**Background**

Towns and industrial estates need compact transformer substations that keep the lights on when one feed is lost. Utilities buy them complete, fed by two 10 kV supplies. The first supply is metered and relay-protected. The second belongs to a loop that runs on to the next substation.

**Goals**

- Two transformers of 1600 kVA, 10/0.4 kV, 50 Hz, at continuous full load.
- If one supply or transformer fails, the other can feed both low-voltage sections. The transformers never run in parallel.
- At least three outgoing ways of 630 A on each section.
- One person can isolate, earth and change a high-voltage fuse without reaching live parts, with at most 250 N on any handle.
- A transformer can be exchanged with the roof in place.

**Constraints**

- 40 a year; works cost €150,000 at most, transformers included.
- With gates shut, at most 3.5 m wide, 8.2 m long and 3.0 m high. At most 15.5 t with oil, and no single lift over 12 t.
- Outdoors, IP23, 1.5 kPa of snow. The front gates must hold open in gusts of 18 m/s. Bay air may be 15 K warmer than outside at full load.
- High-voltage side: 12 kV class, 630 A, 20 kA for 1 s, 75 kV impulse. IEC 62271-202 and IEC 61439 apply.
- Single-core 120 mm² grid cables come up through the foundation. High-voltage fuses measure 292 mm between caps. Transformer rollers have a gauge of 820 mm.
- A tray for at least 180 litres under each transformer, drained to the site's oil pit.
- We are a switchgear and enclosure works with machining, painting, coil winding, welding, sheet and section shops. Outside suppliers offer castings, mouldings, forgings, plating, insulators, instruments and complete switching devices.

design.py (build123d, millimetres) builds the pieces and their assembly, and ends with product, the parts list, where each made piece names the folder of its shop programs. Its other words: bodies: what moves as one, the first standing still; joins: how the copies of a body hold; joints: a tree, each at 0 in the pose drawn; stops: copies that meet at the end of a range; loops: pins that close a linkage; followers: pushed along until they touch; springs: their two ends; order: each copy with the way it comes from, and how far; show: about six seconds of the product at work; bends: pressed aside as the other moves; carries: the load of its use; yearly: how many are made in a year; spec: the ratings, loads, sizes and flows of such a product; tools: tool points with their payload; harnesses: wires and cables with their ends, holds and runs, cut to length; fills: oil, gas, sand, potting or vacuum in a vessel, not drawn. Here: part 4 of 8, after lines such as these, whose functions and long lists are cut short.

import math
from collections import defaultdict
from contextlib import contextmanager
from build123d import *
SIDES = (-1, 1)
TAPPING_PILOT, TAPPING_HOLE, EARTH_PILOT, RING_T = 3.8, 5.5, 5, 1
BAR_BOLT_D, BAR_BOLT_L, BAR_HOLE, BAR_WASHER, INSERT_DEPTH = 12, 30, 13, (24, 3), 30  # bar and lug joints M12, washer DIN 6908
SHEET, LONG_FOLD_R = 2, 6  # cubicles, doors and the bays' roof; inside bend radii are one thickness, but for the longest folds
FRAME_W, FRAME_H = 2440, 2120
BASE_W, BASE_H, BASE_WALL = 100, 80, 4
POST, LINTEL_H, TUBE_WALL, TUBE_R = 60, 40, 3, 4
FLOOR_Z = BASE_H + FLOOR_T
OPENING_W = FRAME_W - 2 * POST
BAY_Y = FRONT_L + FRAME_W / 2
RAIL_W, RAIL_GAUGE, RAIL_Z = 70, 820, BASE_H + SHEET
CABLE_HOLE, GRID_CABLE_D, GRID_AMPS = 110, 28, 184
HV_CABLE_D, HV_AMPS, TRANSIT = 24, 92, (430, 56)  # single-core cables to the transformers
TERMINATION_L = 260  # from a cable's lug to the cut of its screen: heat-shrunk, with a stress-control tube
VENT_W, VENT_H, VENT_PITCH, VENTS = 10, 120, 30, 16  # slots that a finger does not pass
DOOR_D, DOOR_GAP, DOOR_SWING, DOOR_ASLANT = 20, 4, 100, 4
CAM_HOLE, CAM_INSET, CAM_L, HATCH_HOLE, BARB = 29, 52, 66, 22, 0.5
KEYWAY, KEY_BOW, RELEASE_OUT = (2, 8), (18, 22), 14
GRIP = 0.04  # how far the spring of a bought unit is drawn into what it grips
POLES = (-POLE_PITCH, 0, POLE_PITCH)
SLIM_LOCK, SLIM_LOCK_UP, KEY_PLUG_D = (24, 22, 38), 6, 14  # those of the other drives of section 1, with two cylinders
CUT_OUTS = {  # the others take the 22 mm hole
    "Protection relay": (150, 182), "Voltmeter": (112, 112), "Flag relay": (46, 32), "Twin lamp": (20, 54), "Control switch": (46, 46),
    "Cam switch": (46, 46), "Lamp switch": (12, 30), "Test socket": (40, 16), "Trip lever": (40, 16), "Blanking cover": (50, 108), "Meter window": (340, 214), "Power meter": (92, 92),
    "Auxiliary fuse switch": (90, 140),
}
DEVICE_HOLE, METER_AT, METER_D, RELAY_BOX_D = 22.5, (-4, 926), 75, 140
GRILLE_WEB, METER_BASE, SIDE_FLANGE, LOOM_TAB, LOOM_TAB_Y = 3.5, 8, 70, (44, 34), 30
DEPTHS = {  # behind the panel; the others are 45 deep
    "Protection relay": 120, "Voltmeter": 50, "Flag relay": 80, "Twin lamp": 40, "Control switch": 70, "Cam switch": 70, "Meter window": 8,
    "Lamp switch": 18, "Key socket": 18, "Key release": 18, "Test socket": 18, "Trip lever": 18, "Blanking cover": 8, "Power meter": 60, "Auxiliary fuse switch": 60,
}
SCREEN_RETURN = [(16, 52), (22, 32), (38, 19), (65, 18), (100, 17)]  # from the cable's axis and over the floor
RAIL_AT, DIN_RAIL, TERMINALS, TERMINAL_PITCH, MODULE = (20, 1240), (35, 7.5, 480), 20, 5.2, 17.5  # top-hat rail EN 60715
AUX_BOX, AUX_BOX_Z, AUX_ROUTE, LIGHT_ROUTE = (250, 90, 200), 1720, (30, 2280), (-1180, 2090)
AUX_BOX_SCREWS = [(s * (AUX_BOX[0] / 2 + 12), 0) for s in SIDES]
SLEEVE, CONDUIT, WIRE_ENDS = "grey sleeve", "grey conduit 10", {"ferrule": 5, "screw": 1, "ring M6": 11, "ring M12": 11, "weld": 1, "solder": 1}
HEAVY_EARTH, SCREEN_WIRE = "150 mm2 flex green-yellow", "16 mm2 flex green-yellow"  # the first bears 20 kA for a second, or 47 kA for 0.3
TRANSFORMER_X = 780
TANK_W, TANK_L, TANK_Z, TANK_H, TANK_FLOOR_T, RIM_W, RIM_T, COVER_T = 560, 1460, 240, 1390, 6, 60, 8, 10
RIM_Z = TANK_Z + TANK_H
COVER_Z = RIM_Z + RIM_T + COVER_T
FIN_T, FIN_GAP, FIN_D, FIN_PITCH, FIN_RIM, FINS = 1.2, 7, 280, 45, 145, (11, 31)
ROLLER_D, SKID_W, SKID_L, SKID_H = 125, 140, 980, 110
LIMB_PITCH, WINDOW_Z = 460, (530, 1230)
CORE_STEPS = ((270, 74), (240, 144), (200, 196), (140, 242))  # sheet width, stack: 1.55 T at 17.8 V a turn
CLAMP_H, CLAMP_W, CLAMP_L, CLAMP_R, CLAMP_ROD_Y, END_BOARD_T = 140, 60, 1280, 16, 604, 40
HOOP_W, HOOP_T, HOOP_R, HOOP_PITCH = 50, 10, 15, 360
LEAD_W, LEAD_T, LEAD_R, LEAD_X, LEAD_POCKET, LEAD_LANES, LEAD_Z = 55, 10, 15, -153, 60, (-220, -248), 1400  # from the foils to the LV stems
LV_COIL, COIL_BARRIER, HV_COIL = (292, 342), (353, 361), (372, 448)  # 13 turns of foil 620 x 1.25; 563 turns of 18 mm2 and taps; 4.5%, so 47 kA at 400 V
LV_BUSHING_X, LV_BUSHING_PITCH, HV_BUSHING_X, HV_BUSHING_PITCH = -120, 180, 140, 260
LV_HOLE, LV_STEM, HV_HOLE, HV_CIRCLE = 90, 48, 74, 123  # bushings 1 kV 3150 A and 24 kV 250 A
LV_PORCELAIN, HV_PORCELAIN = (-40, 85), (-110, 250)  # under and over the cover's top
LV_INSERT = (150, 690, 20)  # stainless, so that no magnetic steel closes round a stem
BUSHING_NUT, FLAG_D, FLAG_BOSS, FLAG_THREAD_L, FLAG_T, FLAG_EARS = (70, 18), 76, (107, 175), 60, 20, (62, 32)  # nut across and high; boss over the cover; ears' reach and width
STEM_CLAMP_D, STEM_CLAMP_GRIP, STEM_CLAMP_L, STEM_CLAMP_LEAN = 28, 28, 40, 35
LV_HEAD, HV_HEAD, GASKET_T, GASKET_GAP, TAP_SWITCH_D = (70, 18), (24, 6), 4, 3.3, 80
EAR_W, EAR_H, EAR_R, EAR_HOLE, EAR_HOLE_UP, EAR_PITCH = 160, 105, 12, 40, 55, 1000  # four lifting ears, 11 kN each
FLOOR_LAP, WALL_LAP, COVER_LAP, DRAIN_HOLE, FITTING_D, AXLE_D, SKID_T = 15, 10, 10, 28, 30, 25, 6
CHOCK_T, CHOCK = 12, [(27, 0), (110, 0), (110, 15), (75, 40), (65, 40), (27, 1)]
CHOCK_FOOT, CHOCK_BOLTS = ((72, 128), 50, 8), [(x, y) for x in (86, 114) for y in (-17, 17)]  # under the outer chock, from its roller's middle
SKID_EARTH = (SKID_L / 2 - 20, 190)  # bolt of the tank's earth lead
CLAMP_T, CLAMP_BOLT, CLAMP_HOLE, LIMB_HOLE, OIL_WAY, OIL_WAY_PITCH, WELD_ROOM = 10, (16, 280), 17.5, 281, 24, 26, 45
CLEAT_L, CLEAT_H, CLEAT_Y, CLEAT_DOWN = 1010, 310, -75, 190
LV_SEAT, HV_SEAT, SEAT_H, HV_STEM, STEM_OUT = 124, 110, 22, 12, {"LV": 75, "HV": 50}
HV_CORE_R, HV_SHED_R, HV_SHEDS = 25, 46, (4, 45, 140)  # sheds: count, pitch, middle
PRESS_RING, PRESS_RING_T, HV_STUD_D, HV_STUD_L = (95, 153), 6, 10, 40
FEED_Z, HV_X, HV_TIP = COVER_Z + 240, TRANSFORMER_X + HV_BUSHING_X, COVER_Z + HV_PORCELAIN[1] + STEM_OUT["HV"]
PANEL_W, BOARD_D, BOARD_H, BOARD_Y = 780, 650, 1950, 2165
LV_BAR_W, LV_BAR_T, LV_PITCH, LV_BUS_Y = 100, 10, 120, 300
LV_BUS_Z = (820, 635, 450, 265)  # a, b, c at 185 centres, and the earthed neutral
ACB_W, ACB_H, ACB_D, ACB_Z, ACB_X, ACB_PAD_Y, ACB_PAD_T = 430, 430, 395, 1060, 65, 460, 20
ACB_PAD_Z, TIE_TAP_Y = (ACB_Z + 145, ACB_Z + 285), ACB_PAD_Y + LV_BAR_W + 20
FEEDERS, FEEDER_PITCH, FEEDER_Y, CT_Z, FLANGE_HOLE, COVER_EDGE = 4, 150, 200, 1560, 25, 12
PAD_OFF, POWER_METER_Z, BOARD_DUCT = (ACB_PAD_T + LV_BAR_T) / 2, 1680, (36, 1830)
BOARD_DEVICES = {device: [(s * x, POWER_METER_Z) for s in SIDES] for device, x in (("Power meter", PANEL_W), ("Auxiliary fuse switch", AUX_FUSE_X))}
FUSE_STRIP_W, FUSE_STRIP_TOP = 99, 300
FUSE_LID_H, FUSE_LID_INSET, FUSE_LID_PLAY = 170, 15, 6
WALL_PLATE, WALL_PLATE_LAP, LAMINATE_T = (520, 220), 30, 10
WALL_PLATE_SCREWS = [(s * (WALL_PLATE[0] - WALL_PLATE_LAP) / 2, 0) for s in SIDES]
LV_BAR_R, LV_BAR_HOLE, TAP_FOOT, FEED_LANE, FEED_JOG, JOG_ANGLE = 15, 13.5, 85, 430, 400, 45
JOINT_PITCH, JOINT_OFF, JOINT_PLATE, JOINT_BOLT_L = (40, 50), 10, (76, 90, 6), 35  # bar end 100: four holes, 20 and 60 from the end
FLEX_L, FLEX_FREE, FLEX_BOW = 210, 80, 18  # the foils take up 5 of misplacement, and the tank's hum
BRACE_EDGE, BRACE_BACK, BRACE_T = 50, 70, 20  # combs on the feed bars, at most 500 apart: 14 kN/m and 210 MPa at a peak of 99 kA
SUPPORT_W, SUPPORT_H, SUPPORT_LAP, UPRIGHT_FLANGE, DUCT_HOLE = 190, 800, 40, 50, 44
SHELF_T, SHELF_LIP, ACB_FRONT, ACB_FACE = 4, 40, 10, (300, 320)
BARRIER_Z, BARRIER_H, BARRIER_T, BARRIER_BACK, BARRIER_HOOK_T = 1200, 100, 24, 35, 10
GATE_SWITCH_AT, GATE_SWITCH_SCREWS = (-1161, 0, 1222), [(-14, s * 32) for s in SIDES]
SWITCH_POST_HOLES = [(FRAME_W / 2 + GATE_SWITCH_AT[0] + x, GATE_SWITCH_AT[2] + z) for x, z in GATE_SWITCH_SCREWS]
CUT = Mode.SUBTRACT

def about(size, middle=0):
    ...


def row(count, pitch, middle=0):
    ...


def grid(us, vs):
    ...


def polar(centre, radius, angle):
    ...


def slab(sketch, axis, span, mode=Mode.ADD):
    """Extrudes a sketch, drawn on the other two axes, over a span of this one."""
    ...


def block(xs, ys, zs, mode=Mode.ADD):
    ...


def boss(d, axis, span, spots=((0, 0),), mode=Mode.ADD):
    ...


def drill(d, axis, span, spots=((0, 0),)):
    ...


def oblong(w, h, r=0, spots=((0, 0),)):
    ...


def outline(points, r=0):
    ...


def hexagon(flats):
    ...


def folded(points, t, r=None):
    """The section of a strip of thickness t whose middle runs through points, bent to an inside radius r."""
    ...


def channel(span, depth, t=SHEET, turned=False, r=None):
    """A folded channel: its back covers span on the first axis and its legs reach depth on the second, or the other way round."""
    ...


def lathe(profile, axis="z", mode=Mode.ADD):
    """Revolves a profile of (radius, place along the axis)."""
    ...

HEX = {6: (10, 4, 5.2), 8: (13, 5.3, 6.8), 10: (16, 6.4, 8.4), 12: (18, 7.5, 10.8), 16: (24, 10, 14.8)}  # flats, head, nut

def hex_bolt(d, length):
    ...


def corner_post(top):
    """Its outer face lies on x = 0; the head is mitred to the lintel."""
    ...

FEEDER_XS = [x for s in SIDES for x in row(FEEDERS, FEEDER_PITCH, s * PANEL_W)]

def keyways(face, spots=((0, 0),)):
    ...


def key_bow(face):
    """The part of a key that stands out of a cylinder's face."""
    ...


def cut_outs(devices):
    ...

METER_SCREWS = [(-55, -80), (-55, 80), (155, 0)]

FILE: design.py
def make_energy_meter():
    with BuildPart() as meter:
        slab(outline([(-75, -70), (-55, -98), (165, -98), (165, 98), (-55, 98), (-75, 70)], 8), "y", (-METER_BASE, 0))
        slab(oblong(180, 190, 10, [(50, 0)]), "y", (-72, 0))
        slab(oblong(130, 140, 4, [(62, 0)]), "y", (-72, -69), CUT)
        slab(outline([(-73, -56), (-41, -72), (-41, 72), (-73, 56)], 4), "y", (-48, 0))  # terminal cover
        boss(9, "y", (-51, -48), [(-56, 0)])  # its sealing screw
        drill(TAPPING_HOLE, "y", (-METER_BASE, 0), METER_SCREWS)
    return meter.part


def snap_body(device):
    """What a bought device has behind its bezel: a body that fills the cut-out, with two sprung catches."""
    (w, h), depth = CUT_OUTS.get(device, (DEVICE_HOLE, 0)), DEPTHS.get(device, 45)
    if h:
        block(about(w - 0.4), (0, depth), about(h - 0.4))
    else:
        boss(w - 0.4, "y", (0, depth))
    slab(outline([(-w / 2 - BARB, SHEET), (w / 2 + BARB, SHEET), (w / 2 - 1, 8), (1 - w / 2, 8)]), "z", about(h / 2 or 5))


def screw_heads(w, h, y):
    boss(7, "y", (y - 2, y), grid(about(w), about(h)))


def make_protection_relay():
    with BuildPart() as relay:
        slab(oblong(176, 208, 4), "y", (-4, 0))
        slab(oblong(146, 196, 4), "y", (-16, 0))
        slab(oblong(86, 32, 2, [(-14, 34)]), "y", (-16, -14), CUT)
        slab(oblong(13, 13, 2, grid(row(4, 20, -14), row(4, 20, -36)) + grid(row(2, 17, 54), row(2, 17, 34))), "y", (-18, -16))
        boss(5, "y", (-17.5, -16), grid([48], row(8, 11, -35)) + grid(row(4, 12), [78]))
        slab(oblong(28, 13, 3, [(26, -85)]), "y", (-19, -16))  # cap of the service port
        screw_heads(162, 150, -4)
        snap_body("Protection relay")
    return relay.part


def make_voltmeter():
    with BuildPart() as meter:
        slab(oblong(120, 120, 3), "y", (-12, 0))
        slab(oblong(108, 108, 2), "y", (-12, -8), CUT)
        boss(22, "y", (-11, -8), [(0, -36)])
        slab(outline([(2, -34), (-40, 18), (-2, -38)]), "y", (-10, -8))
        for angle in row(11, 9, 90):
            slab(outline([polar((0, -36), r, angle + a) for r, a in ((62, -0.5), (72, -0.5), (72, 0.5), (62, 0.5))]), "y", (-8, -7.6), CUT)
        snap_body("Voltmeter")
    return meter.part


def make_flag_relay():
    with BuildPart() as relay:
        slab(oblong(56, 42, 3), "y", (-14, 0))
        slab(oblong(46, 22, 2, [(0, 4)]), "y", (-14, -12), CUT)
        boss(6, "y", (-18, -14), [(0, -14)])
        snap_body("Flag relay")
    return relay.part


def make_twin_lamp():
    with BuildPart() as lamp:
        slab(oblong(28, 64, 3), "y", (-6, 0))
        boss(14, "y", (-11, -6), grid([0], about(28)))
        snap_body("Twin lamp")
    return lamp.part


def rotary_switch(device, plate, face):
    with BuildPart() as switch:  # the knob is drawn as one with its case
        slab(oblong(plate, plate, 6), "y", (-5, 0))
        slab(face, "y", (-16, -5))
        slab(oblong(11, 48, 5, [(0, -8)]), "y", (-34, -16))
        screw_heads(plate - 14, plate - 14, -5)
        snap_body(device)
    return switch.part


def make_control_switch():
    with BuildPart() as switch:
        add(rotary_switch("Control switch", 68, oblong(48, 52, 5)))
        slab(oblong(12, 88, 6), "y", (-2, 0))  # ears for its two fixing screws
        boss(7, "y", (-4, -2), grid([0], about(77)))
    return switch.part


def make_cam_switch():
    return rotary_switch("Cam switch", 64, oblong(36, 37, 18))


def round_device(proud):
    with BuildPart() as device:  # 22 mm device
        lathe([(0, -proud), (8, -proud), (11, 3 - proud), (11, -8), (15, -7), (15, 0), (0, 0)], "y")
        snap_body("round")
    return device.part


def make_amber_lamp():
    return round_device(16)


def make_red_lamp():
    return round_device(16)


def make_blue_lamp():
    return round_device(16)


def make_close_button():
    return round_device(12)


def make_trip_button():
    return round_device(12)


def make_meter_window():
    w, h = CUT_OUTS["Meter window"]
    with BuildPart() as hood:
        slab(oblong(w + 24, h + 24, 6), "y", (-22, 0))
        snap_body("Meter window")
        block(about(w - 6), (-19, 8), about(h - 6), CUT)
        screw_heads(w + 10, h + 10, -22)
    return hood.part


def make_lamp_switch():
    with BuildPart() as switch:
        slab(oblong(16, 40, 2), "y", (-4, 0))
        slab(outline([(-4, -13), (-4, 13), (-11, 13)]), "x", about(10))
        snap_body("Lamp switch")
    return switch.part


def make_key_socket():
    with BuildPart() as socket:
        slab(oblong(26, 60, 13), "y", (-4, 0))
        boss(24, "y", (-26, -4))
        drill(5, "y", (-26, -10), grid([0], about(11)))
        boss(7, "y", (-6, -4), grid([0], about(44)))
        snap_body("Key socket")
    return socket.part


def make_key_release():
    with BuildPart() as case:
        slab(oblong(26, 60, 13), "y", (-4, 0))
        boss(24, "y", (-RELEASE_OUT, -4))
        drill(KEY_PLUG_D + 0.1, "y", (-RELEASE_OUT, -4))
        boss(7, "y", (-6, -4), grid([0], about(44)))
        snap_body("Key release")
    return case.part


def make_release_key():
    with BuildPart() as key:  # the key is drawn as one with its plug
        boss(KEY_PLUG_D, "y", (-RELEASE_OUT - 2, -4))
        key_bow(-RELEASE_OUT - 2)
    return key.part


def make_test_socket():
    with BuildPart() as socket:
        slab(oblong(46, 22, 3), "y", (-5, 0))
        slab(oblong(34, 10, 2), "y", (-5, -1), CUT)
        snap_body("Test socket")
    return socket.part


def make_trip_lever():
    with BuildPart() as switch:  # the lever is drawn as one with its case
        slab(oblong(46, 22, 3), "y", (-14, 0))
        slab(oblong(60, 18, 4, [(6, 0)]), "y", (-26, -14))
        snap_body("Trip lever")
    return switch.part


def make_blanking_cover():
    with BuildPart() as cover:
        slab(oblong(70, 128, 3), "y", (-2, 0))
        screw_heads(58, 116, -2)
        snap_body("Blanking cover")
    return cover.part


# ---------------------------------------------------------------- Transformer

LV_SPOTS, HV_SPOTS = grid([LV_BUSHING_X], row(4, LV_BUSHING_PITCH)), grid([HV_BUSHING_X], row(3, HV_BUSHING_PITCH))
HV_STUDS = [polar((0, 0), HV_CIRCLE / 2, a) for a in row(4, 90)]
RELIEF_AT, TAP_SWITCH_AT, GAUGE_AT = (-120, 600), (165, 610), (150, -600)
JOINT_HOLES = grid(*map(about, JOINT_PITCH))
FLAG_HOLES = [(u + JOINT_OFF, v) for u, v in JOINT_HOLES]
LAP_Y = ACB_PAD_Y - JOINT_OFF
LAP_HOLES = [(LAP_Y + u, FEED_Z - FLOOR_Z + v) for u, v in JOINT_HOLES]  # tapped in the risers: at 40 N m a bolt draws with 17 kN, and its thread bears 42
YOKE_H, STACK = CORE_STEPS[0][0], CORE_STEPS[-1][1]
CLAMP_ZS = (WINDOW_Z[0] - CLAMP_H / 2, WINDOW_Z[1] + CLAMP_H / 2)
DRAIN_Z, LIMBS, COIL_TOP = TANK_Z + 50, row(3, LIMB_PITCH), WINDOW_Z[1] - END_BOARD_T
LEAD_YS, TAP_DECKS = about(LEAD_W + 10), row(3, 42, -100)[::-1]
CLEAT_T, DELTA_ZS = 12, row(3, 25, COVER_Z - 203)


def make_tank_floor():
    with BuildPart() as floor:
        slab(oblong(TANK_W + 2 * FLOOR_LAP, TANK_L + 2 * FLOOR_LAP, 10), "z", (TANK_Z - TANK_FLOOR_T, TANK_Z))
    return floor.part


def fin_wall(length, count):
    fins = row(count, FIN_PITCH)
    with BuildPart() as wall:
        block(about(length), (0, FIN_T), (0, TANK_H))
        slab(oblong(FIN_GAP + 2 * FIN_T, TANK_H - 2 * FIN_RIM, 0, grid(fins, [TANK_H / 2])), "y", (0, FIN_D + FIN_T))
        slab(oblong(FIN_GAP, TANK_H - 2 * (FIN_RIM + FIN_T), 0, grid(fins, [TANK_H / 2])), "y", (0, FIN_D), CUT)
    return wall.part


def make_long_fin_wall():
    return fin_wall(TANK_L + 2 * WALL_LAP, FINS[1])


def make_short_fin_wall():
    return fin_wall(TANK_W, FINS[0])


def make_drain_fin_wall():
    with BuildPart() as wall:
        add(make_short_fin_wall())
        drill(DRAIN_HOLE, "y", (0, FIN_T), [(0, DRAIN_Z - TANK_Z)])
    return wall.part


def make_drain_valve():
    with BuildPart() as valve:
        lathe([(11, -4), (14, -4), (14, 0), (24, 0), (24, 5), (17, 5), (17, 45), (0, 45), (0, 30), (11, 30)])
        slab(hexagon(41), "z", (45, 70))
    return valve.part


def make_tank_rim():
    with BuildPart() as rim:
        slab(oblong(TANK_W + 2 * RIM_W, TANK_L + 2 * RIM_W, 20), "z", (RIM_Z, RIM_Z + RIM_T))
        slab(oblong(TANK_W - 6, TANK_L - 6, 5), "z", (RIM_Z, RIM_Z + RIM_T), CUT)
    return rim.part


def make_tank_cover():
    """Its lifting ears are folded up beside the long walls, which carry the tank."""
    through, width = (COVER_Z - COVER_T, COVER_Z), TANK_W + 2 * (RIM_W - COVER_LAP)
    ear = [(width / 2 + EAR_R + 1.5 * COVER_T, z) for z in (COVER_Z + EAR_H, sum(through) / 2)]
    with BuildPart() as cover:
        for y in about(EAR_PITCH):
            slab(folded([(-x, z) for x, z in ear] + ear[::-1], COVER_T, EAR_R), "y", about(EAR_W, y))
        fillet(cover.edges().filter_by(Axis.X).group_by(Axis.Z)[-1], EAR_HOLE)
        drill(EAR_HOLE, "x", about(2 * width), grid(about(EAR_PITCH), [COVER_Z + EAR_HOLE_UP]))
        slab(oblong(width, TANK_L + 2 * (RIM_W - COVER_LAP), 15), "z", through)
        slab(oblong(*LV_INSERT, [(LV_BUSHING_X, 0)]), "z", through, CUT)
        drill(HV_HOLE, "z", through, HV_SPOTS)
        drill(HV_STUD_D, "z", through, [(x + u, y + v) for x, y in HV_SPOTS for u, v in HV_STUDS])
        drill(FITTING_D, "z", through, [RELIEF_AT, GAUGE_AT])
        drill(TAP_SWITCH_D + 1, "z", through, [TAP_SWITCH_AT])
    return cover.part


def make_cover_insert():
    through = (COVER_Z - COVER_T, COVER_Z)
    with BuildPart() as insert:
        slab(oblong(*LV_INSERT, [(LV_BUSHING_X, 0)]), "z", through)
        drill(LV_HOLE, "z", through, LV_SPOTS)
    return insert.part


def make_bushing_gasket():
    """The rings of all seven bushings, left joined by webs. The LV rings seal on the stems too."""
    span = (0, GASKET_T)
    with BuildPart() as gasket:
        block((LV_BUSHING_X, HV_BUSHING_X), about(16), span)
        for spots, d, hole in ((LV_SPOTS, LV_SEAT, LV_STEM - 1.5), (HV_SPOTS, HV_SEAT, HV_HOLE)):
            block(about(16, spots[0][0]), (spots[0][1], spots[-1][1]), span)
            boss(d, "z", span, spots)
            drill(hole, "z", span, spots)
    return gasket.part


def cover_fitting(profile):
    with BuildPart() as fitting:
        lathe([(0, -COVER_T - 6), (15, -COVER_T - 6), (15, 0), *profile])
        slab(hexagon(46), "z", (0, 12))
    return fitting.part


def make_relief_valve():
    return cover_fitting([(15, 60), (32, 60), (32, 90), (20, 100), (0, 100)])


def make_oil_gauge():
    return cover_fitting([(20, 12), (20, 105), (14, 115), (0, 115)])


def make_tap_switch():
    r = TAP_SWITCH_D / 2
    with BuildPart() as switch:
        lathe([(0, TAP_DECKS[-1] - 25), (r - 8, TAP_DECKS[-1] - 25), (r - 8, -COVER_T), (r, -COVER_T), (r, 0), (r + 15, 0), (r + 15, 6), (20, 6), (20, 30), (38, 30), (38, 55), (30, 62), (0, 62)])
        for z in TAP_DECKS:
            boss(TAP_SWITCH_D, "z", about(30, z))
    return switch.part


AXLE_Z = RAIL_Z + ROLLER_D / 2


def make_skid():
    top = TANK_Z - TANK_FLOOR_T
    with BuildPart() as skid:
        slab(Pos(0, top) * channel(about(SKID_W), -SKID_H, SKID_T), "x", about(SKID_L))
        slab(oblong(AXLE_D, 3 * AXLE_D, AXLE_D, grid(about(RAIL_GAUGE), [AXLE_Z - AXLE_D])), "y", about(SKID_W), CUT)
        drill(BAR_HOLE, "y", (0, SKID_W / 2), [SKID_EARTH])
    return skid.part


def make_roller():
    """Two wheels on one axle, which lies in the slots of both skids."""
    with BuildPart() as roller:
        for y in about(RAIL_GAUGE):
            boss(ROLLER_D, "y", about(50, y))
        chamfer(roller.edges().filter_by(GeomType.CIRCLE), 3)
        for y in about(RAIL_GAUGE):
            boss(45, "y", about(SKID_W - 12, y))
        boss(AXLE_D, "y", about(RAIL_GAUGE + SKID_W + 16))
    return roller.part


def make_chock():
    with BuildPart() as chock:
        slab(outline(CHOCK), "y", about(CHOCK_T))
        drill(ROLLER_D + 0.4, "y", about(CHOCK_T), [(0, ROLLER_D / 2)])
    return chock.part


def make_chock_foot():
    """Welded round the outer chock and bolted to the rail, so that a transformer is freed without a flame."""
    xs, wide, t = CHOCK_FOOT
    with BuildPart() as foot:
        block(xs, about(wide), (0, t))
        block((0, CHOCK[1][0]), about(CHOCK_T + 0.2), (0, t), CUT)
        drill(6.6, "z", (0, t), CHOCK_BOLTS)
    return foot.part


def make_yoke():
    with BuildPart() as yoke:
        for width, stack in CORE_STEPS:
            block(about(stack), about(2 * LIMB_PITCH + width), (0, width))
    return yoke.part

def make_limb():
    with BuildPart() as limb:  # the mitred step laps are drawn as butt joints
        for width, stack in CORE_STEPS:
            block(about(stack), about(width), WINDOW_Z)
    return limb.part


def yoke_clamp(hole):
    with BuildPart() as clamp:
        slab(channel(about(CLAMP_H), CLAMP_W, CLAMP_T, turned=True, r=CLAMP_R), "y", about(CLAMP_L))
        drill(hole, "x", (0, CLAMP_T), grid(about(2 * CLAMP_ROD_Y), [0]))
    return clamp.part


def make_yoke_clamp():
    return yoke_clamp(CLAMP_HOLE)


def make_tapped_yoke_clamp():
    """Each bolt draws with 25 kN, a third of what its thread bears here."""
    return yoke_clamp(CLAMP_BOLT[0])


def make_clamp_bolt():
    return hex_bolt(*CLAMP_BOLT)


HOOP_X, HOOP_TOP = STACK / 2 + CLAMP_W + HOOP_T / 2, COVER_Z - COVER_T - HOOP_T / 2
HOOP_LINE = [(-HOOP_X, TANK_Z), (-HOOP_X, HOOP_TOP), (HOOP_X, HOOP_TOP), (HOOP_X, TANK_Z)]


def make_tie_hoop():
    """Ties the yoke clamps together, and hangs core and coils from the cover."""
    with BuildPart() as hoop:
        slab(folded(HOOP_LINE, HOOP_T, HOOP_R), "y", about(HOOP_W))
    return hoop.part


def make_lead_cleat():
    """Keeps the HV leads off the hoops and apart from each other."""
    span = (HOOP_X + HOOP_T / 2, HOOP_X + HOOP_T / 2 + CLEAT_T)
    with BuildPart() as cleat:
        slab(oblong(CLEAT_L, CLEAT_H, 12, [(CLEAT_Y, COVER_Z - CLEAT_DOWN)]), "x", span)
        slab(oblong(36, 80, 18, grid([y for _, y in HV_SPOTS], [DELTA_ZS[1]])), "x", span, CUT)
    return cleat.part


def make_core_foot():
    with BuildPart() as foot:
        block(about(STACK), about(2 * LIMB_PITCH + YOKE_H), (TANK_Z, WINDOW_Z[0] - YOKE_H))
    return foot.part


def make_coil_end_board():
    limbs = grid([0], LIMBS)
    with BuildPart() as board:
        slab(oblong(STACK + 2 * CLAMP_W - 2, 3 * LIMB_PITCH, 60), "z", (0, END_BOARD_T))
        drill(LIMB_HOLE, "z", (0, END_BOARD_T), limbs)
        slab(oblong(100, 2 * LEAD_W + 30, 0, grid([LEAD_X], LIMBS)), "z", (0, END_BOARD_T), CUT)  # for the LV leads
        slab(oblong(2 * WELD_ROOM, HOOP_W + 2 * WELD_ROOM, WELD_ROOM, grid(about(STACK + 2 * CLAMP_W), about(HOOP_PITCH))), "z", (0, END_BOARD_T), CUT)  # clear of the hoops' welds
        drill(OIL_WAY, "z", (0, END_BOARD_T), [polar(limb, sum(COIL_BARRIER) / 4, a + b) for limb in limbs for a in row(4, OIL_WAY_PITCH, 90) for b in (0, 180)])  # oil ways
    return board.part


def coil(diameters):
    high = WINDOW_Z[1] - WINDOW_Z[0] - 2 * END_BOARD_T
    with BuildPart() as winding:
        boss(diameters[1], "z", (0, high))
        drill(diameters[0], "z", (0, high))
    return winding.part


def make_lv_coil():
    with BuildPart() as winding:
        add(coil(LV_COIL))
        top = COIL_TOP - WINDOW_Z[0] - END_BOARD_T
        slab(oblong(LEAD_T, LEAD_W, 0, grid([LEAD_X], LEAD_YS)), "z", (top - LEAD_POCKET, top), CUT)  # the foil's ends are welded to the leads here
    return winding.part


def lv_lead(legs, stem, lane):
    """Leaves the coils under the yoke clamp, rises beside it, and is folded under the head of its stem."""
    jog, top, y = COIL_TOP + END_BOARD_T / 2, COVER_Z + LV_PORCELAIN[0] - LV_HEAD[1] - LEAD_T / 2, LV_SPOTS[stem][1]
    with BuildPart() as lead:
        for leg in legs:
            slab(folded([(LEAD_X, COIL_TOP - LEAD_POCKET), (LEAD_X, jog), (lane, jog), (lane, LEAD_Z)], LEAD_T, LEAD_R), "y", about(LEAD_W, leg))
        block(about(LEAD_T, lane), (min(y, *legs) - LEAD_W / 2, max(y, *legs) + LEAD_W / 2), about(LEAD_W, LEAD_Z))
        slab(folded([(lane, LEAD_Z), (lane, top), (LV_BUSHING_X + 30, top)], LEAD_T, LEAD_R), "y", about(LEAD_W, y))
    return lead.part


def phase_lead(k):
    return lv_lead([LIMBS[k] + LEAD_YS[0]], k, LEAD_LANES[0])


def make_first_lv_lead():
    return phase_lead(0)


def make_second_lv_lead():
    return phase_lead(1)


def make_third_lv_lead():
    return phase_lead(2)


def make_star_bar():
    return lv_lead([y + LEAD_YS[1] for y in LIMBS], 3, LEAD_LANES[1])


def make_coil_barrier():
    return coil(COIL_BARRIER)


def make_hv_coil():
    return coil(HV_COIL)


def make_hv_bushing():
    (low, high), core, bore, spigot = HV_PORCELAIN, HV_CORE_R, (HV_STEM + 1) / 2, (HV_HOLE - 1) / 2
    sheds = [(r, z + dz) for z in row(*HV_SHEDS) for r, dz in ((core, -9), (HV_SHED_R - 1, -13), (HV_SHED_R, -6), (core, 11))]
    flange = [(spigot, GASKET_GAP), (HV_SEAT / 2, GASKET_GAP), (HV_SEAT / 2, SEAT_H), (core + 9, SEAT_H)]
    with BuildPart() as bushing:
        lathe([(bore, low), (core + 1, low), (spigot, -30), *flange, *sheds, (core, high - 5), (core - 5, high), (bore, high)])
    return bushing.part


def make_bushing_ring():
    through = (0, PRESS_RING_T)
    with BuildPart() as ring:  # the ring and its four captive bolts are drawn as one
        boss(PRESS_RING[1], "z", through)
        drill(PRESS_RING[0], "z", through)
        with Locations(*[(*spot, PRESS_RING_T) for spot in HV_STUDS]):
            add(hex_bolt(HV_STUD_D, HV_STUD_L))
    return ring.part


def bushing_stem(d, head, porcelain, out, bevel):
    low, high = porcelain
    with BuildPart() as stem:
        boss(head[0], "z", (low - head[1], low))
        boss(d, "z", (low, high + out))
        chamfer(stem.edges().sort_by(Axis.Z)[-1], bevel)
    return stem.part


def make_hv_stem():
    return bushing_stem(HV_STEM, HV_HEAD, HV_PORCELAIN, STEM_OUT["HV"], 1)


def make_lv_bushing_top():
    bore, high = LV_STEM / 2 + 1, LV_PORCELAIN[1]
    with BuildPart() as bushing:
        lathe([(bore, GASKET_GAP), (LV_SEAT / 2, GASKET_GAP), (LV_SEAT / 2, SEAT_H), (52, 30), (52, 42), (72, 40), (74, 48), (50, 68), (46, high), (bore, high)])
    return bushing.part


def make_lv_bushing_foot():
    bore, low = LV_STEM / 2 + 1, LV_PORCELAIN[0]
    with BuildPart() as bushing:
        lathe([(bore, low), (50, low), (LV_SEAT / 2, low + 14), (LV_SEAT / 2, -COVER_T), (LV_HOLE / 2 - 1, -COVER_T), (LV_HOLE / 2 - 1, 0), (bore, 0)])
    return bushing.part


def make_lv_stem():
    return bushing_stem(LV_STEM, LV_HEAD, LV_PORCELAIN, STEM_OUT["LV"], 2)


def make_bushing_nut():
    span = (LV_PORCELAIN[1], LV_PORCELAIN[1] + BUSHING_NUT[1])
    with BuildPart() as nut:
        slab(hexagon(BUSHING_NUT[0]), "z", span)
        drill(LV_STEM, "z", span)
    return nut.part


def make_lv_flag():
    """Flag DIN 43675. It stands clear of the nut that seals the bushing, is turned to face its bar, and two bolts pinch its slit boss onto the stem."""
    foot, (reach, wide), middle = FLAG_BOSS[0], FLAG_EARS, FEED_Z - COVER_Z
    bore = (foot, foot + FLAG_THREAD_L)
    with BuildPart() as flag:
        boss(FLAG_D, "z", FLAG_BOSS)
        block((0, reach), about(wide), bore)
        slab(oblong(LV_BAR_W, middle + LV_BAR_W / 2 - bore[1], 8, [(0, (middle + LV_BAR_W / 2 + bore[1]) / 2)]), "y", about(FLAG_T))
        drill(LV_STEM, "z", bore)
        block((0, reach), about(3), bore, CUT)
        with Locations(*[Location((reach - 12, -wide / 2, z), (90, 0, 0)) for z in about(FLAG_THREAD_L / 2, sum(bore) / 2)]):
            add(hex_bolt(10, wide))
        drill(BAR_BOLT_D, "y", about(FLAG_T), [(x, middle + z) for x, z in FLAG_HOLES])
    return flag.part


def make_stem_clamp():
    """It is screwed onto an HV stem, whose tip lies on z = 0. One screw locks it there, and two grip the cable's conductor in the barrel."""
    with BuildPart() as clamp:  # the barrel is drawn as the conductor fills it
        boss(STEM_CLAMP_D, "z", (-STEM_CLAMP_GRIP, 8))
        with Locations(Rot(-STEM_CLAMP_LEAN, 0, 0)):
            Cylinder(STEM_CLAMP_D / 2 - 2, STEM_CLAMP_L, align=(Align.CENTER, Align.CENTER, Align.MIN))
        for spot in ((0, -STEM_CLAMP_GRIP / 2), *(polar((0, 0), far, 90 - STEM_CLAMP_LEAN) for far in (18, 32))):
            slab(Pos(spot) * hexagon(HEX[6][0]), "x", (8, STEM_CLAMP_D / 2 + HEX[6][1]))
        drill(HV_STEM, "z", (-STEM_CLAMP_GRIP, 2))
    return clamp.part


def make_barrier():
    with BuildPart() as board:
        block(about(OPENING_W - 4), about(BARRIER_T), (0, BARRIER_H))
    return board.part


def make_barrier_hook():
    with BuildPart() as hook:
        slab(oblong(102, 90, 4, [(11, 15)]), "x", about(BARRIER_HOOK_T))
        block(about(BARRIER_HOOK_T), about(BARRIER_T + 1, BARRIER_BACK), (0, BARRIER_H), CUT)
    return hook.part


# ---------------------------------------------------------------- LV bars and board

FEED_LANES = row(4, LV_PITCH)[::-1]
FLAG_END, FEED_YS = TRANSFORMER_X + LV_BUSHING_X + LV_BAR_W / 2, [BAY_Y + y - (FLAG_T + LV_BAR_T) / 2 for _, y in LV_SPOTS]


def feed_bar(k):
    """On edge from the k-th flexible link of the right transformer, through the wall, to its incomer, always a pitch from the next. Turned over, it serves the left one."""
    lane, end, jog = FEED_LANE - k * LV_PITCH, PANEL_W + FEED_LANES[k], BAY_Y - FEED_JOG - k * LV_PITCH * math.tan(math.radians(JOG_ANGLE / 2))
    corners = [(lane, FEED_YS[k]), (lane, jog), (end, jog - (end - lane) / math.tan(math.radians(JOG_ANGLE)))]
    with BuildPart() as bar:
        slab(folded([(FLAG_END - FLEX_L, FEED_YS[k]), *corners, (end, BOARD_Y + ACB_PAD_Y - LV_BAR_W / 2)], LV_BAR_T, LV_BAR_R), "z", about(LV_BAR_W))
        drill(LV_BAR_HOLE, "x", about(LV_BAR_T, end), [(BOARD_Y + LAP_Y + u, v) for u, v in JOINT_HOLES])
    return bar.part


def make_first_feed_bar():
    return feed_bar(0)


def make_second_feed_bar():
    return feed_bar(1)


def make_third_feed_bar():
    return feed_bar(2)


def make_fourth_feed_bar():
    return feed_bar(3)


def make_flexible_link():
    """Copper foils, pressed solid at both ends. The end that is bolted to the flag lies on x = 0."""
    bow = [(x, -FLEX_BOW * (k % 2)) for k, x in enumerate(row(3, FLEX_FREE / 2, -(FLEX_L + LV_BAR_W) / 2))]
    with BuildPart() as link:
        slab(folded([(-FLEX_L, 0), *bow, (0, 0)], LV_BAR_T, LV_BAR_R), "z", about(LV_BAR_W))
        drill(LV_BAR_HOLE, "y", about(LV_BAR_T), [(u - LV_BAR_W / 2, v) for u, v in FLAG_HOLES])
    return link.part


def make_joint_set():
    (w, h, t), (d, washer) = JOINT_PLATE, BAR_WASHER
    with BuildPart() as plate:  # the pressure plate and its four captive bolts with conical washers are drawn as one
        slab(oblong(w, h, 8), "z", (0, t))
        boss(d, "z", (t, t + washer), JOINT_HOLES)
        with Locations(*[(*spot, t + washer) for spot in JOINT_HOLES]):
            add(hex_bolt(BAR_BOLT_D, JOINT_BOLT_L))
    return plate.part


def bar_brace(count, pitch):
    """Keeps the feed bars apart in a short circuit."""
    with BuildPart() as brace:
        slab(oblong((count - 1) * pitch + 2 * BRACE_EDGE, LV_BAR_W + BRACE_BACK, 8, [(0, BRACE_BACK / 2)]), "y", about(BRACE_T))
        slab(oblong(LV_BAR_T + 0.1, 2 * LV_BAR_W + LV_BAR_T, LV_BAR_T, grid(row(count, pitch), [-LV_BAR_W / 2])), "y", about(BRACE_T), CUT)
    return brace.part


def make_bar_brace():
    return bar_brace(4, LV_PITCH)


def make_short_brace():
    return bar_brace(3, LV_PITCH)


def make_stub_brace():
    return bar_brace(4, LV_BUSHING_PITCH)


def make_tie_brace():
    """It is dropped over the three front taps of the tie breaker; the rear ones go into its open slots."""
    (near, far), through, slot = (ACB_PAD_Y - LV_BAR_W / 2 - BRACE_EDGE, TIE_TAP_Y + LV_BAR_W / 2), about(BRACE_T), LV_BAR_T + 0.1
    with BuildPart() as brace:
        slab(oblong(2 * (LV_PITCH + PAD_OFF + BRACE_EDGE), far - near, 8, [(0, (near + far) / 2)]), "z", through)
        slab(oblong(slot, LV_BAR_W + LV_BAR_T, LV_BAR_T, [(x - PAD_OFF, ACB_PAD_Y) for x in ACB_POLES]), "z", through, CUT)
        slab(oblong(slot, 2 * LV_BAR_W + LV_BAR_T, LV_BAR_T, [(x + PAD_OFF, far) for x in ACB_POLES]), "z", through, CUT)
    return brace.part


def make_wall_plate():
    with BuildPart() as plate:
        slab(oblong(*WALL_PLATE, 8), "y", (-LAMINATE_T, 0))
        slab(oblong(LV_BAR_T + 1, LV_BAR_W + 8, LV_BAR_T, grid(FEED_LANES, [0])), "y", (-LAMINATE_T, 0), CUT)
        drill(TAPPING_HOLE, "y", (-LAMINATE_T, 0), WALL_PLATE_SCREWS)
    return plate.part


def pad_middle(z):
    """The middle of the four bolts of the pad at the height z; its bar ends on the edge that faces the other pad."""
    return z + math.copysign(JOINT_OFF, sum(ACB_PAD_Z) / 2 - z)


def pad_bolts(z):
    return [(ACB_PAD_Y + v, pad_middle(z) + u) for u, v in JOINT_HOLES]


def make_incomer_bar():
    with BuildPart() as bar:
        block(about(LV_BAR_T), about(LV_BAR_W, ACB_PAD_Y), (ACB_PAD_Z[1] - 50, FEED_Z - FLOOR_Z + LV_BAR_W / 2))
        drill(LV_BAR_HOLE, "x", about(LV_BAR_T), pad_bolts(ACB_PAD_Z[1]))
        drill(BAR_BOLT_D, "x", about(LV_BAR_T), LAP_HOLES)
    return bar.part


def bus_tap(level, top, s=-1, bolted=True):
    """Comes down from the height top, then forward, and is folded to side s onto the back of a busbar. With s = 1 it passes behind the lower pad."""
    z, half, back = LV_BUS_Z[level], LV_BAR_W / 2, LV_BUS_Y + 1.5 * LV_BAR_T
    leg = TIE_TAP_Y if s > 0 else ACB_PAD_Y
    with BuildPart() as tap:
        slab(folded([(s * TAP_FOOT, back), (0, back), (0, leg)], LV_BAR_T, LV_BAR_R), "z", about(LV_BAR_W, z))
        block(about(LV_BAR_T), about(LV_BAR_W, leg), (z - half, top + half))
        block(about(LV_BAR_T), (ACB_PAD_Y - half, leg), about(LV_BAR_W, top))
        if bolted:
            drill(LV_BAR_HOLE, "x", about(LV_BAR_T), pad_bolts(top))
    return tap.part


def make_upper_tap():
    return bus_tap(0, ACB_PAD_Z[0])


def make_middle_tap():
    return bus_tap(1, ACB_PAD_Z[0])


def make_lower_tap():
    return bus_tap(2, ACB_PAD_Z[0])


def make_neutral_tap():
    with BuildPart() as tap:
        add(bus_tap(3, FEED_Z - FLOOR_Z, bolted=False))
        drill(BAR_BOLT_D, "x", about(LV_BAR_T), LAP_HOLES)
    return tap.part


def make_upper_tie_tap():
    return bus_tap(0, ACB_PAD_Z[1], 1)


def make_middle_tie_tap():
    return bus_tap(1, ACB_PAD_Z[1], 1)


def make_lower_tie_tap():
    return bus_tap(2, ACB_PAD_Z[1], 1)


BUS_END = 1.5 * PANEL_W - SHEET - 1


def lv_busbar(start):
    """It ends at the right of the board; turned round, it serves the left section."""
    with BuildPart() as bar:
        block((start, BUS_END), about(LV_BAR_T), about(LV_BAR_W))
    return bar.part


def make_short_lv_busbar():
    return lv_busbar(LV_PITCH + 20)


def make_middle_lv_busbar():
    return lv_busbar(20)


def make_long_lv_busbar():
    return lv_busbar(20 - LV_PITCH)


def make_neutral_busbar():
    with BuildPart() as bar:
        add(lv_busbar(-BUS_END))
        drill(BAR_BOLT_D, "y", about(LV_BAR_T), grid(FEEDER_XS, [0]))
    return bar.part


BUS_MIDDLE = (LV_BUS_Y + LV_BAR_T / 2, (LV_BUS_Z[0] + LV_BUS_Z[-1]) / 2)
SUPPORT_SCREWS = grid([BUS_MIDDLE[0]], about(SUPPORT_H - SUPPORT_LAP, BUS_MIDDLE[1]))
COVER_H, COVER_SEAM, COVER_SCREW_ZS, COVER_VENT_ZS = 1560, PANEL_W / 2 + FLANGE_HOLE, (250, 1400), (100, 250)


def make_board_upright():
    """It is the same from front and back, so one piece serves both hands."""
    with BuildPart() as upright:
        slab(channel(about(BOARD_D), UPRIGHT_FLANGE, turned=True), "z", (0, BOARD_H))
        slab(oblong(SUPPORT_W - 2 * SUPPORT_LAP, SUPPORT_H - 2 * SUPPORT_LAP, 10, [(0, BUS_MIDDLE[1])]), "x", (0, SHEET), CUT)
        drill(DUCT_HOLE, "x", (0, SHEET), grid(about(BOARD_D - 2 * BOARD_DUCT[0]), BOARD_DUCT[1:]))
        drill(TAPPING_PILOT, "x", (0, SHEET), [(s * (y - BOARD_D / 2), z) for y, z in SUPPORT_SCREWS for s in SIDES])
        drill(TAPPING_PILOT, "y", about(BOARD_D), grid(about(2 * COVER_EDGE, FLANGE_HOLE + 1), COVER_SCREW_ZS))
    return upright.part


def make_bus_support():
    with BuildPart() as plate:
        slab(oblong(SUPPORT_W, SUPPORT_H, 8, [BUS_MIDDLE]), "x", about(LAMINATE_T))
        slab(oblong(LV_BAR_T + 0.4, LV_BAR_W + 8, LV_BAR_T, grid([BUS_MIDDLE[0]], LV_BUS_Z)), "x", about(LAMINATE_T), CUT)
        drill(TAPPING_HOLE, "x", about(LAMINATE_T), SUPPORT_SCREWS)
    return plate.part


def make_board_top():
    with BuildPart() as top:
        slab(channel((0, BOARD_D), DOOR_D, r=LONG_FOLD_R), "x", about(3 * PANEL_W))
    return top.part


ACB_FEET = grid(about(340), [200])


def make_breaker_shelf():
    with BuildPart() as shelf:
        slab(channel((ACB_FRONT, ACB_D - ACB_FRONT), -SHELF_LIP, SHELF_T), "x", about(PANEL_W - SHEET))
        drill(BAR_HOLE, "z", (-SHELF_T, 0), [(x + shift, y) for x, y in ACB_FEET for shift in (0, ACB_X)])
    return shelf.part


ACB_XS = (ACB_X - PANEL_W, 0, ACB_X + PANEL_W)
COVER_XS = (-1.5 * PANEL_W, -COVER_SEAM, COVER_SEAM, 1.5 * PANEL_W)
COVER_SCREWS = grid([s * x for s in SIDES for x in (*about(2 * COVER_EDGE, COVER_SEAM), 1.5 * PANEL_W - FLANGE_HOLE + COVER_EDGE)], COVER_SCREW_ZS)


def make_instrument_panel():
    """It stays on the board with the meters and their wiring when a cover is taken off."""
    with BuildPart() as panel:
        block(about(3 * PANEL_W), (0, SHEET), (COVER_H + SHEET, BOARD_H))
        cut_outs(BOARD_DEVICES)
        drill(TAPPING_PILOT, "y", (0, SHEET), [(x, AUX_BOX_Z + z) for x, z in AUX_BOX_SCREWS])
        slab(oblong(80, 36, 18, [(0, AUX_BOX_Z)]), "y", (0, SHEET), CUT)
    return panel.part


def panel_cover(s):
    """Screens the bars of one panel; only its breaker's face and its fuse lids come through. It stands on its lower fold and is lifted by the upper one."""
    through, high = (0, SHEET), LV_BUS_Z[0] - LV_BUS_Z[2] + FUSE_LID_H + FUSE_LID_PLAY
    with BuildPart() as cover:
        slab(Pos(SHEET, 0) * channel((0, COVER_H), -DOOR_D, turned=True), "x", (COVER_XS[s + 1] + 1, COVER_XS[s + 2] - 1))
        drill(TAPPING_HOLE, "y", through, COVER_SCREWS)
        slab(oblong(ACB_FACE[0] + 4, ACB_FACE[1] + 4, 10, [(ACB_XS[s + 1], ACB_Z + ACB_H / 2)]), "y", through, CUT)
        slab(oblong(FUSE_STRIP_W - FUSE_LID_INSET + FUSE_LID_PLAY, high, 8, grid(FEEDER_XS, [LV_BUS_Z[1]])), "y", through, CUT)
        slab(oblong(VENT_W, VENT_H, VENT_W, grid(row(VENTS, VENT_PITCH, s * PANEL_W), COVER_VENT_ZS)), "y", through, CUT)
    return cover.part


def make_left_cover():
    return panel_cover(-1)


def make_tie_cover():
    return panel_cover(0)


def make_right_cover():
    return panel_cover(1)


ACB_POLES = row(3, LV_PITCH)[::-1]


def make_air_breaker():
    with BuildPart() as breaker:
        block(about(ACB_W), (ACB_FRONT, ACB_D), (ACB_Z, ACB_Z + ACB_H))
        slab(oblong(*ACB_FACE, 10, [(0, ACB_Z + ACB_H / 2)]), "y", (-25, ACB_FRONT))
        slab(oblong(70, 200, 4, [(-95, ACB_Z + 240)]), "y", (-25, -21), CUT)
        slab(oblong(26, 220, 8, [(115, ACB_Z + 230)]), "y", (-37, -25))
        boss(30, "y", (-30, -25), grid(about(60, 20), [ACB_Z + 290]))
        boss(22, "y", (-35, -25), [(20, ACB_Z + 150)])  # its key lock
        keyways(-35, [(20, ACB_Z + 150)])
        slab(oblong(ACB_PAD_T, 100, 0, grid(ACB_POLES, ACB_PAD_Z)), "y", (ACB_D, ACB_PAD_Y + 50))
        drill(BAR_BOLT_D, "x", about(ACB_W), [spot for z in ACB_PAD_Z for spot in pad_bolts(z)])
        drill(BAR_BOLT_D, "z", (ACB_Z, ACB_Z + INSERT_DEPTH), ACB_FEET)
    return breaker.part


def make_current_transformer():
    with BuildPart() as ct:
        slab(oblong(2 * LV_PITCH + 90, 156, 12), "z", (0, 40))
        slab(oblong(LV_BAR_T + 1, LV_BAR_W + 1, 0, grid(ACB_POLES, [0.5])), "z", (0, 40), CUT)
        boss(6, "y", (LV_BAR_W / 2, 84), [(0, 20)])  # it is fast on the middle bar, and the outer ones are free in their windows
        slab(Pos(0, 20) * hexagon(HEX[6][0]), "y", (84, 84 + HEX[6][1]))
    return ct.part


def make_fuse_strip():
    width, top, levels = FUSE_STRIP_W, LV_BAR_W / 2, [z - LV_BUS_Z[1] for z in LV_BUS_Z[:3]]
    hook = [(0, 0), (LV_BAR_T - GRIP, 0), (LV_BAR_T - GRIP, -20), (LV_BAR_T + 2, -25), (LV_BAR_T + 8, -25), (LV_BAR_T + 8, 8), (0, 8)]
    with BuildPart() as strip:
        block(about(width), (-250, 0), (-335, FUSE_STRIP_TOP))
        slab(oblong(width - FUSE_LID_INSET, FUSE_LID_H, 6, grid([0], levels)), "y", (-285, -250))
        slab(oblong(width - 25, 20, 6, [(0, z + 60) for z in levels]), "y", (-305, -285))
        slab(outline([(0, levels[-1] - top), (BARB, levels[-1] - top), (0, levels[-1] - top - 8)]), "x", about(20))
        for x, z in zip(row(3, width / 4), levels):  # it is hung on the bars by its contacts, and latches under the lowest
            slab(outline([(y, z + top + up) for y, up in hook]), "x", about(20, x))
    return strip.part


def make_auxiliary_fuse_switch():
    w, h = CUT_OUTS["Auxiliary fuse switch"]
    with BuildPart() as switch:
        slab(oblong(w + 16, h + 16, 4), "y", (-4, 0))
        slab(oblong(w - 6, h - 30, 6), "y", (-24, -4))
        slab(oblong(w - 25, 16, 6, [(0, h / 4)]), "y", (-40, -24))
        snap_body("Auxiliary fuse switch")
    return switch.part


def make_power_meter():
    with BuildPart() as meter:
        slab(oblong(96, 96, 3), "y", (-12, 0))
        slab(oblong(76, 56, 2, [(0, 8)]), "y", (-12, -10), CUT)
        snap_body("Power meter")
    return meter.part


def make_gate_switch():
    with BuildPart() as switch:
        slab(oblong(50, 85, 6), "y", (-26, 0))
        slab(oblong(30, 44, 3), "y", (-29, -26))
        drill(11, "y", (-26, -8), GATE_SWITCH_SCREWS)
        drill(TAPPING_HOLE, "y", (-8, 0), GATE_SWITCH_SCREWS)
    return switch.part


def make_auxiliary_box():
    w, d, h = AUX_BOX
    with BuildPart() as box:
        slab(oblong(w, h, 8), "y", (-d, 0))
        slab(oblong(w + 48, 30, 6), "y", (-6, 0))
        slab(oblong(w - 36, 60, 3), "y", (-d, 10 - d), CUT)
        slab(oblong(MODULE - 6, 7, 0, grid(row(12, MODULE), [4])), "y", (2 - d, 10 - d))
        drill(TAPPING_HOLE, "y", (-6, 0), AUX_BOX_SCREWS)
    return box.part


def make_switch_post():
    with BuildPart() as post:
        add(corner_post(FRAME_H))
        drill(5, "y", (-POST / 2, 0), SWITCH_POST_HOLES)
    return post.part


# ---------------------------------------------------------------- Fitting: where each copy goes, what holds it, and in which order

PLACES, BODIES = defaultdict(list), defaultdict(list, frame=[])
JOINS, JOINTS, LOOPS, STOPS, FOLLOWERS, SPRINGS, BENDS, ORDER, HARNESSES, CARRIES = ([] for _ in range(10))
BENCH = [{"place": Location(), "body": "frame", "steps": ORDER}]
X, Y, Z = Vector(1, 0, 0), Vector(0, 1, 0), Vector(0, 0, 1)


def point(*at):
    """A point of the sub-assembly in hand, in the product's frame."""
    return [round(v, 4) for v in (BENCH[-1]["place"] * Pos(*at)).position]


def heading(way):
    return [round(v, 6) for v in (BENCH[-1]["place"] * Pos(way)).position - BENCH[-1]["place"].position]


def step(what, way, **more):
    moves = {"path": [heading(w) for w in way]} if isinstance(way, list) else {"from": heading(way.normalized()), "travel": round(way.length)}
    BENCH[-1]["steps"].append({"put": list(what), **moves, **more})


@contextmanager
def unit(place=Location(), group=None, way=None, body=None, **more):
    """A sub-assembly with its own origin. With a group's name it is built aside and brought in from way."""
    outer = BENCH[-1]
    BENCH.append({"place": outer["place"] * place, "body": body or outer["body"], "steps": [] if group else outer["steps"]})
    yield
    steps = BENCH.pop()["steps"]
    if group:
        outer["steps"].append({"group": group, "steps": steps})
        step(["@" + group], way, **more)


def place(piece, at=(0, 0, 0), to=None, by="weld", body=None):
    PLACES[piece].append(BENCH[-1]["place"] * (at if isinstance(at, Location) else Pos(*at)))
    name = f"{piece}-{len(PLACES[piece])}"
    BODIES[body or BENCH[-1]["body"]].append(name)
    JOINS.extend([name, other, by] for other in ([to] if isinstance(to, str) else to or []))
    return name


def put(piece, at, way, to=None, by="weld", body=None):
    """Fits a copy, or a list of copies in one step, coming from way and joined to others."""
    names = [place(piece, spot, to, by, body) for spot in (at if isinstance(at, list) else [at])]
    step(names, way)
    return names if isinstance(at, list) else names[0]


def put_pair(fixed, moving, at, way, body, to=None, by="weld", **more):
    """Fits a bought unit that has a moving part."""
    names = [place(fixed, at, to, by), place(moving, at, body=body)]
    step(names, way, **more)
    return names


def fasten(piece, spots, out, travel=45, **held):
    return put(piece, [Plane(spot, z_dir=out).location for spot in spots], out * travel, **held)


def joint(name, kind, at, axis, span=None, on=None, **more):
    """A joint that moves the body of the same name."""
    ends = {"range": [round(v, 2) for v in span]} if span else {}
    JOINTS.append({"name": name, "type": kind, "on": on or BENCH[-1]["body"], "moves": name, "at": point(*at), "axis": heading(axis), **ends, **{k: v for k, v in more.items() if v}})


def loop(bodies, at, axis, along=None):
    LOOPS.append({"between": bodies, "at": point(*at), "axis": heading(axis), **({"type": "slot", "along": heading(along)} if along else {})})


def stop(name, angles, *between):
    STOPS.extend({"joint": name, "at": angle, "between": list(between)} for angle in angles)


def lug(stud, d, at, out, axis):
    return {"on": stud, "by": f"ring M{d}", "at": point(*at), "out": heading(out.normalized()), "row": heading(axis)}


def earth_stud(on, at, out, axis):
    return lug(fasten("Weld stud", [at], axis, 25, to=on)[0], 6, at, out, axis)


def easy_curve(here, leaving, there, arriving):
    """The length of a near-circular curve between two places with their directions, and three points on it."""
    here, leaving, there, arriving = map(Vector, (here, leaving, there, arriving))
    pull = (there - here).length / (3 * math.cos(math.radians(leaving.get_angle(arriving) / 4)) ** 2)
    curve = Edge.make_bezier(here, here + leaving * pull, there - arriving * pull, there)
    return curve.length, [[round(v, 1) for v in curve @ t] for t in (0.25, 0.5, 0.75)]


def screen_cut(end):
    """Where the screen of a cable ends, at the foot of its termination."""
    return {"by": "strip", "at": [round(v, 4) for v in Vector(end["at"]) + Vector(end["out"]) * TERMINATION_L], "along": end["out"]}


def hv_cable(name, net, start, stations, end, earth, size=50, d=HV_CABLE_D, amps=HV_AMPS, lead=None, after="@bay roof"):
    """A single-core cable that is led in easy curves through stations: (place, direction, hold or None). Its screen wires are earthed at the start, by way of the points lead."""
    ends = {"a": start, "cut a": screen_cut(start), **({"cut b": end} if end["by"] == "open" else {"b": end, "cut b": screen_cut(end)}), "earth": earth}
    stations = [(ends["cut a"]["at"], start["out"], None), *stations, (ends["cut b"]["at"], -Vector(end["out"]), None)]
    run, holds, length, bends, tails = ["cut a"], {}, 0, [], [key for key in "ab" if key in ends]
    for k, ((here, leaving, _), (there, arriving, hold)) in enumerate(zip(stations, stations[1:])):
        more, points = easy_curve(here, leaving, there, arriving)
        length, bends = length + more, bends + points
        if hold:
            holds[f"h{k}"] = {**hold, "at": there, "along": arriving}
            run, length, bends = [*run, round(length), *bends, f"h{k}"], 0, []
    cut, foot = Vector(ends["cut a"]["at"]), Vector(earth["at"])
    aside = (foot - cut - Vector(start["out"]) * (foot - cut).dot(Vector(start["out"]))).normalized()
    lead = lead or [cut + aside * 25 - Vector(start["out"]) * 30, cut + aside * 65 - Vector(start["out"]) * 15, foot + Vector(earth["out"]) * 35]
    HARNESSES.append({
        "name": f"{name} {net}", "ends": ends, "holds": holds, **({"after": after} if after else {}),
        "runs": [
            [*run, round(length), *bends, "cut b"],
            *({"via": [key, TERMINATION_L - WIRE_ENDS[ends[key]["by"]], f"cut {key}"], "cover": "red shrink"} for key in tails),
            ["cut a", round(sum((b - a).length for a, b in zip([cut, *lead], [*lead, foot]))), *([round(v, 1) for v in spot] for spot in lead), "earth"],
        ],
        "wires": [*([net, f"{key}.1", f"cut {key}.1", f"{size} mm2 black", amps] for key in tails), ["PE", "cut a.2", "earth.1", SCREEN_WIRE]],
        "cables": [{"kind": f"1x{size} screened cable 12 kV", "d": d, "from": "cut a", "to": "cut b", "cores": [[net, "1", "1", "black", amps], ["PE", "2", "2", "green-yellow 16 mm2"]]}],
    })


def station(at, way, **hold):
    return point(*at), heading(way.normalized()), hold


def grid_cables(name, lugs, entry, transit, earth, earth_y, earth_z, measured=False):
    """Three cables that come up from the cable pit. Where a transformer measures them, their screens are earthed below it."""
    after = name == "loop" and "@loop cubicle"
    for k, (pole, start) in enumerate(zip(POLES, lugs)):
        x, y = entry[0] + pole, entry[1]
        end, screen = {"by": "open", "at": point(x, y, BASE_H / 4), "out": heading(Z)}, welded(earth, (x, earth_y, earth_z), Y * 2 * measured + Z)
        back = measured and [Vector(point(x, y - out, FLOOR_Z + up)) for out, up in SCREEN_RETURN]
        hv_cable(f"{name} grid cable", f"L{k + 1}", start, [station((x, y, FLOOR_Z), -Z, by=transit)], end, screen, 120, GRID_CABLE_D, GRID_AMPS, back, after)
